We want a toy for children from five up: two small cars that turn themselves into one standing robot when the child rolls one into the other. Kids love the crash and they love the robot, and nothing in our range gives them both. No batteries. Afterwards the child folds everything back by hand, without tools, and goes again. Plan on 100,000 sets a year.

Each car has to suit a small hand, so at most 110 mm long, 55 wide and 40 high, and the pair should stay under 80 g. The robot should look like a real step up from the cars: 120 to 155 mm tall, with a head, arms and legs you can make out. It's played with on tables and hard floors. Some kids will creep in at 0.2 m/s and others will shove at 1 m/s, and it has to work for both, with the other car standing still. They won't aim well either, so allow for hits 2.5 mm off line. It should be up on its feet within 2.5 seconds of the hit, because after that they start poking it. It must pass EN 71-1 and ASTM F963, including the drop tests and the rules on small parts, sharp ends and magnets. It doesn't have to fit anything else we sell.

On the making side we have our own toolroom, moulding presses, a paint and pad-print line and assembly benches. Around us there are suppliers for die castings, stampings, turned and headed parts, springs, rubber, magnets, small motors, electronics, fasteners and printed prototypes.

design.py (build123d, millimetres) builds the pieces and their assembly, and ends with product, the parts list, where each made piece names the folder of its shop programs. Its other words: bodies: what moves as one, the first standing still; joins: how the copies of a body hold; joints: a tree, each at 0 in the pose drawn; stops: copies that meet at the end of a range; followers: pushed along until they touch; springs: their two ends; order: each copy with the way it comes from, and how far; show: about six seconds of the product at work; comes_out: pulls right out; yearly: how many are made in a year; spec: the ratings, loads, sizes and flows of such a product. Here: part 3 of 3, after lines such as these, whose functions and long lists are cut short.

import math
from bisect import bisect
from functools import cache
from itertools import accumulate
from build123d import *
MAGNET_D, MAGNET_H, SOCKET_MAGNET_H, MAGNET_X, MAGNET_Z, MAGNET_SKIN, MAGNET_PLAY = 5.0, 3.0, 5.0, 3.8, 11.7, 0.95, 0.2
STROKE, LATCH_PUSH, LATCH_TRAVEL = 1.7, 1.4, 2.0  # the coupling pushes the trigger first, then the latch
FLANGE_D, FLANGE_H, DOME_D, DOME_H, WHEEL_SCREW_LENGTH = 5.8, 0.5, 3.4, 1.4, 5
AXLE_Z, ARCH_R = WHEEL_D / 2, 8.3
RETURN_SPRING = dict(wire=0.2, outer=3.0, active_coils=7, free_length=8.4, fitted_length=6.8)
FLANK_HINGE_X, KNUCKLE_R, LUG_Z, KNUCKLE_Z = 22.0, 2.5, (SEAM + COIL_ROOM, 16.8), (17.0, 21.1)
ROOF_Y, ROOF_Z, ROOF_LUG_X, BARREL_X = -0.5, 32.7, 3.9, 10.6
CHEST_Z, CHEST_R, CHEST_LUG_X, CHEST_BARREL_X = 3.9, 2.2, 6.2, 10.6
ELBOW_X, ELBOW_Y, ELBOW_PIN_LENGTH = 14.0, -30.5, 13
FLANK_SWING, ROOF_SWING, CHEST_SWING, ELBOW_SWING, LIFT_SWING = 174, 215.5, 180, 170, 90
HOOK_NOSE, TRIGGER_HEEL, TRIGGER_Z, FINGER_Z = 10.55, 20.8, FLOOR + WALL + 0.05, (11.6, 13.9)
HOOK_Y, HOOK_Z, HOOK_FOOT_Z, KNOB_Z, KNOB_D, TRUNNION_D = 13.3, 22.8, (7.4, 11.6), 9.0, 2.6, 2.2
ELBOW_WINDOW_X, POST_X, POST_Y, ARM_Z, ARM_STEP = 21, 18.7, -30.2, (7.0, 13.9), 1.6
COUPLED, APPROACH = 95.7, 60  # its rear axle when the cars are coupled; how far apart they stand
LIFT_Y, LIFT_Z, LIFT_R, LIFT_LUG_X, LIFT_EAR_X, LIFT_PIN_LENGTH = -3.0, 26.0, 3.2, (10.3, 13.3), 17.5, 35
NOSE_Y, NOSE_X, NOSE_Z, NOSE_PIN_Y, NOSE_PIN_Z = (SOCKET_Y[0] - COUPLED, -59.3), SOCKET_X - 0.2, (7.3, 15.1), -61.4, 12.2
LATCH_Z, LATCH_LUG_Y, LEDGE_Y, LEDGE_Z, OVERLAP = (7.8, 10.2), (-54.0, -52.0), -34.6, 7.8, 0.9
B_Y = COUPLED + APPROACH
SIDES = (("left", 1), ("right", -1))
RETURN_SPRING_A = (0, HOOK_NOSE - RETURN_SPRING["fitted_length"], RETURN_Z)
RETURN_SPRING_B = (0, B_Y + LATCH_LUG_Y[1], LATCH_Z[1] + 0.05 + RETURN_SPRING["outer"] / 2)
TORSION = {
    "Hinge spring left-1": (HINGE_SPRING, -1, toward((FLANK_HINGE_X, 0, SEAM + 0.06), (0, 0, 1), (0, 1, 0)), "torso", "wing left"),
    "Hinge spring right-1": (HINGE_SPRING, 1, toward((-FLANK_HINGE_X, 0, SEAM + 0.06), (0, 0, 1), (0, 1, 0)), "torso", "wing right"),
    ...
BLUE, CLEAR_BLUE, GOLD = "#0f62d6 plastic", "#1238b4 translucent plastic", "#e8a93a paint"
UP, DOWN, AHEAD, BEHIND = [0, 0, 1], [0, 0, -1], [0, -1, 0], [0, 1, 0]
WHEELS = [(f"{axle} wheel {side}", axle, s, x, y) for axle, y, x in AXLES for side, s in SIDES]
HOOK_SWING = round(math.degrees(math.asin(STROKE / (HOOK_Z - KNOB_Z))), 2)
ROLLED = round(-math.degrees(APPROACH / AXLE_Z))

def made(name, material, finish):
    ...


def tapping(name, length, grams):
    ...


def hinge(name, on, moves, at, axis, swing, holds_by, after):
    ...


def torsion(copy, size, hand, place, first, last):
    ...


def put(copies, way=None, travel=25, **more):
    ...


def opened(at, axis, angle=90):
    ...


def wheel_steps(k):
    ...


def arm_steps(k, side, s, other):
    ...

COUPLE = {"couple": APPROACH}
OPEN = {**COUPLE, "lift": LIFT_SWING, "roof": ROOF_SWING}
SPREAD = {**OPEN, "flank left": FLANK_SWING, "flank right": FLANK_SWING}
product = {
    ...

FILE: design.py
    "pieces": {
        **{n: made(n, "ABS", BLUE) for n in ("Chassis", "Body", "Fin left", "Fin right", "Helmet", "Bonnet", "Forearm left", "Forearm right", "Foot", "Legs", "Nose block")},
        **{n: made(n, "ABS", CLEAR_BLUE) for n in ("Wing left", "Wing right", "Chest", "Deck", "Shell")},  # blue-tinted MABS, the clear grade of ABS
        **{n: made(n, "ABS", GOLD) for n in ("Chest plate", "Knee pad")},
        "Face": made("Face", "ABS", "silver paint"),
        "Wheel": made("Wheel", "ABS", "black plastic"),
        **{n: made(n, "acetal (POM)", BLUE) for n in ("Trigger", "Hook", "Latch")},
        **{n: made(n, "cold-heading steel C10C", "nickel") for n in ("Long pin", "Short pin", "Elbow pin", "Lift pin")},
        "Counterweight": made("Counterweight", "cold-heading steel C10C", "zinc steel"),
        **{n: made(n, "stainless spring steel 301", "stainless steel") for n in ("Hinge spring left", "Hinge spring right", "Elbow spring left", "Elbow spring right", "Lift spring")},
        "Return spring": made("Return spring", "stainless steel 304", "stainless steel"),
        "Screw": {"bought": "TAPPING 2x6"},
        "Wheel screw": tapping("flanged cross-head screw for plastics PWA 2x5", WHEEL_SCREW_LENGTH, 0.26),
        "Magnet": {"bought": "MAGNET 5x3"},
        "Socket magnet": {"bought": "MAGNET 5x5"},
        **{name: {"bought": "rotary barrel damper 6 x 8, bore 2, silicone oil, 2 N cm at 20 rpm both ways", "material": "acetal (POM)", "finish": "#1238b4 plastic", "grams": grams}
           for name, grams in (("Damper case", 0.25), ("Damper rotor", 0.1))},
    },
    "bodies": {
        "foot": ["Foot-1", "Deck-1", "Counterweight-1", "Damper case-1", "Lift pin-1", "Lift spring-1", "Wheel screw-7", "Wheel screw-8", *(f"Screw-{k}" for k in range(9, 13))],
        "legs": ["Legs-1", "Shell-1", "Nose block-1", "Damper rotor-1", "Short pin-3", "Magnet-1", "Magnet-2", "Knee pad-1", "Knee pad-2", "Return spring-2",
                 "Wheel screw-5", "Wheel screw-6", *(f"Screw-{k}" for k in range(5, 9))],
        "latch": ["Latch-1"],
        "torso": ["Chassis-1", "Body-1", "Fin left-1", "Fin right-1", "Face-1", "Helmet-1", "Socket magnet-1", "Socket magnet-2", "Long pin-1", "Long pin-2", "Short pin-1", "Short pin-2",
                  "Return spring-1", "Hinge spring left-1", "Hinge spring left-2", "Hinge spring right-1", "Hinge spring right-2",
                  "Wheel screw-3", "Wheel screw-4", *(f"Screw-{k}" for k in range(1, 5))],
        "trigger": ["Trigger-1"],
        "hook": ["Hook-1"],
        "bonnet": ["Bonnet-1"],
        "chest": ["Chest-1", "Chest plate-1"],
        "wing left": ["Wing left-1", "Elbow pin-1", "Elbow spring right-1", "Wheel screw-1"],
        "wing right": ["Wing right-1", "Elbow pin-2", "Elbow spring left-1", "Wheel screw-2"],
        "forearm left": ["Forearm left-1"],
        "forearm right": ["Forearm right-1"],
        **{name: [f"Wheel-{k}"] for k, (name, *_) in enumerate(WHEELS, 1)},
    },
    "joins": [
        ["Long pin-1", "Body-1", "press"], ["Long pin-2", "Chassis-1", "press"], ["Short pin-1", "Chassis-1", "press"], ["Short pin-2", "Chassis-1", "press"],
        ["Short pin-3", "Legs-1", "press"], ["Elbow pin-1", "Wing left-1", "press"], ["Elbow pin-2", "Wing right-1", "press"], ["Lift pin-1", "Deck-1", "press"],
        ["Fin left-1", "Body-1", "glue"], ["Fin right-1", "Body-1", "glue"], ["Chest plate-1", "Chest-1", "glue"],
        ["Knee pad-1", "Legs-1", "glue"], ["Knee pad-2", "Legs-1", "glue"], ["Helmet-1", "Face-1", "glue"],
    ],

    "joints": [
        hinge("lift", "foot", "legs", [0, B_Y + LIFT_Y, LIFT_Z], [-1, 0, 0], LIFT_SWING, ["Latch-1", "Deck-1"], COUPLE),
        {"name": "latch", "type": "slide", "on": "legs", "moves": "latch", "at": [0, B_Y + LATCH_LUG_Y[1], LATCH_Z[1]], "axis": BEHIND, "range": [0, LATCH_TRAVEL]},
        {"name": "couple", "type": "slide", "on": "legs", "moves": "torso", "at": [0, B_Y + NOSE_Y[0], MAGNET_Z], "axis": BEHIND, "range": [0, APPROACH], "comes_out": True},
        {"name": "trigger", "type": "slide", "on": "torso", "moves": "trigger", "at": [0, HOOK_Y, KNOB_Z], "axis": AHEAD, "range": [0, STROKE]},
        {"name": "hook", "type": "hinge", "on": "torso", "moves": "hook", "at": [0, HOOK_Y, HOOK_Z], "axis": [-1, 0, 0], "range": [0, HOOK_SWING]},
        hinge("roof", "torso", "bonnet", [0, ROOF_Y, ROOF_Z], [-1, 0, 0], ROOF_SWING, ["Hook-1", "Bonnet-1"], COUPLE),
        *(hinge(f"flank {side}", "torso", f"wing {side}", [s * FLANK_HINGE_X, 0, LUG_Z[0]], [0, 0, s], FLANK_SWING, ["Bonnet-1", f"Wing {side}-1"], OPEN) for side, s in SIDES),
        *(hinge(f"elbow {side}", f"wing {side}", f"forearm {side}", [s * ELBOW_X, ELBOW_Y, ARM_Z[0]], [0, 0, s], ELBOW_SWING, ["Chest-1", f"Forearm {side}-1"], SPREAD) for side, s in SIDES),
        hinge("chest", "torso", "chest", [0, 0, CHEST_Z], [1, 0, 0], CHEST_SWING, ["Wing left-1", "Chest-1"], SPREAD),
        *({"name": name, "type": "hinge", "on": {"front": "wing " + name.split()[-1], "rear": "torso", "hip": "legs", "heel": "foot"}[axle], "moves": name,
           "at": [s * (x + 2), y, AXLE_Z], "axis": [1, 0, 0]} for name, axle, s, x, y in WHEELS),
    ],
    "stops": [
        {"joint": "lift", "at": LIFT_SWING, "between": ["Shell-1", "Deck-1"]},
        {"joint": "roof", "at": ROOF_SWING, "between": ["Bonnet-1", "Fin left-1"]},
        {"joint": "chest", "at": CHEST_SWING, "between": ["Chest-1", "Chassis-1"]},
        {"joint": "chest", "at": 0, "between": ["Chest-1", "Helmet-1"]},
        *({"joint": f"flank {side}", "at": 0, "between": [f"Wing {side}-1", "Chassis-1"]} for side, _ in SIDES),
        *({"joint": f"flank {side}", "at": FLANK_SWING, "between": [f"Wheel screw-{k}", f"Wheel screw-{k + 2}"]} for k, (side, _) in enumerate(SIDES, 1)),
        *({"joint": f"elbow {side}", "at": ELBOW_SWING, "between": [f"Forearm {side}-1", f"Wing {side}-1"]} for side, _ in SIDES),
    ],
    "followers": [
        {"joint": "trigger", "between": ["Trigger-1", "Nose block-1"], "toward": -1},
        {"joint": "hook", "between": ["Hook-1", "Trigger-1"], "toward": -1},
        {"joint": "latch", "between": ["Latch-1", "Chassis-1"], "toward": -1},
    ],
    "springs": [
        *(torsion(copy, *row) for copy, row in TORSION.items()),
        {"copy": "Return spring-1", "from": ["torso", list(RETURN_SPRING_A)], "to": ["hook", [0, HOOK_NOSE, RETURN_SPRING_A[2]]]},
        {"copy": "Return spring-2", "from": ["latch", list(RETURN_SPRING_B)], "to": ["legs", [0, RETURN_SPRING_B[1] + RETURN_SPRING["fitted_length"], RETURN_SPRING_B[2]]]},
    ],
    # Each hinge is put together standing open, where its spring is hardly wound, and is pinned at once; the cars are folded last, as in play.
    "order": [
        put("Legs-1"), put("Latch-1", UP, 15), put("Return spring-2", UP, 10),
        {"group": "nose", "steps": [put("Nose block-1"), put(["Magnet-1", "Magnet-2"], BEHIND, 8)]},
        put("@nose", AHEAD, 8), put("Short pin-3", [-1, 0, 0], 20), put("Shell-1", UP, 30), put([f"Screw-{k}" for k in range(5, 9)], DOWN, 10),
        put(["Knee pad-1", "Knee pad-2"], DOWN, 8), put("Lift spring-1", path=[[7.4, 0, 0], [0, 15, 0]]), put(["Damper case-1", "Damper rotor-1"], UP, 12), *wheel_steps(5), *wheel_steps(6),
        {"group": "foot", "steps": [put("Foot-1"), put("Counterweight-1", UP, 16), put("Deck-1", UP, 30), put([f"Screw-{k}" for k in range(9, 13)], DOWN, 10), *wheel_steps(7), *wheel_steps(8)]},
        put("@foot", path=[[0, 0.8, -1.5], [0, 4, -5], [0, 8, 0], [0, 0, -30]], aside={"Latch-1": [0, LATCH_TRAVEL, 0]}), put("Lift pin-1", [-1, 0, 0], 40),
        put("Chassis-1", UP, 30), put(["Socket magnet-1", "Socket magnet-2"], UP, 12), put("Trigger-1", path=[[0, -STROKE, 0], [0, 0, 22]]), put("Return spring-1", UP, 20),
        {"group": "head", "steps": [put("Face-1"), put("Helmet-1", AHEAD, 16)]},
        put("@head", UP, 20), put("Hook-1", UP, 20),
        {"group": "cabin", "steps": [put("Body-1"), put(["Fin left-1", "Fin right-1"], UP, 12)]},
        put("@cabin", UP, 30), put([f"Screw-{k}" for k in range(1, 5)], DOWN, 10), *wheel_steps(3), *wheel_steps(4),
        {"group": "chest", "steps": [put("Chest-1"), put("Chest plate-1", UP, 6), put("Hinge spring right-2", [1, 0, 0], 12)]},
        put("@chest", DOWN, 18, turn=opened([0, 0, CHEST_Z], [1, 0, 0], 160)), put("Long pin-2", [1, 0, 0], 36),
        *arm_steps(1, "left", 1, "right"), *arm_steps(2, "right", -1, "left"),
        {"group": "bonnet", "steps": [put("Bonnet-1"), put("Hinge spring left-2", [1, 0, 0], 14, turn=opened([0, ROOF_Y, ROOF_Z], [1, 0, 0]))]},
        put("@bonnet", UP, turn=opened([0, ROOF_Y, ROOF_Z], [-1, 0, 0], 160)), put("Long pin-1", [1, 0, 0], 26),
    ],
    "show": [
        {"move": {**COUPLE, **{name: ROLLED for name, *_ in WHEELS[:4]}}, "seconds": 1.5},
        {"move": {"lift": 55, "roof": 90}, "seconds": 1.2},
        {"move": {"lift": LIFT_SWING, "roof": ROOF_SWING, "flank left": 100, "flank right": 100}, "seconds": 1.2},
        {"move": {**SPREAD, "elbow left": ELBOW_SWING, "elbow right": ELBOW_SWING, "chest": CHEST_SWING}, "seconds": 1.6},
        {"move": {}, "seconds": 1},
    ],
    "spec": {"grams": 65},
}
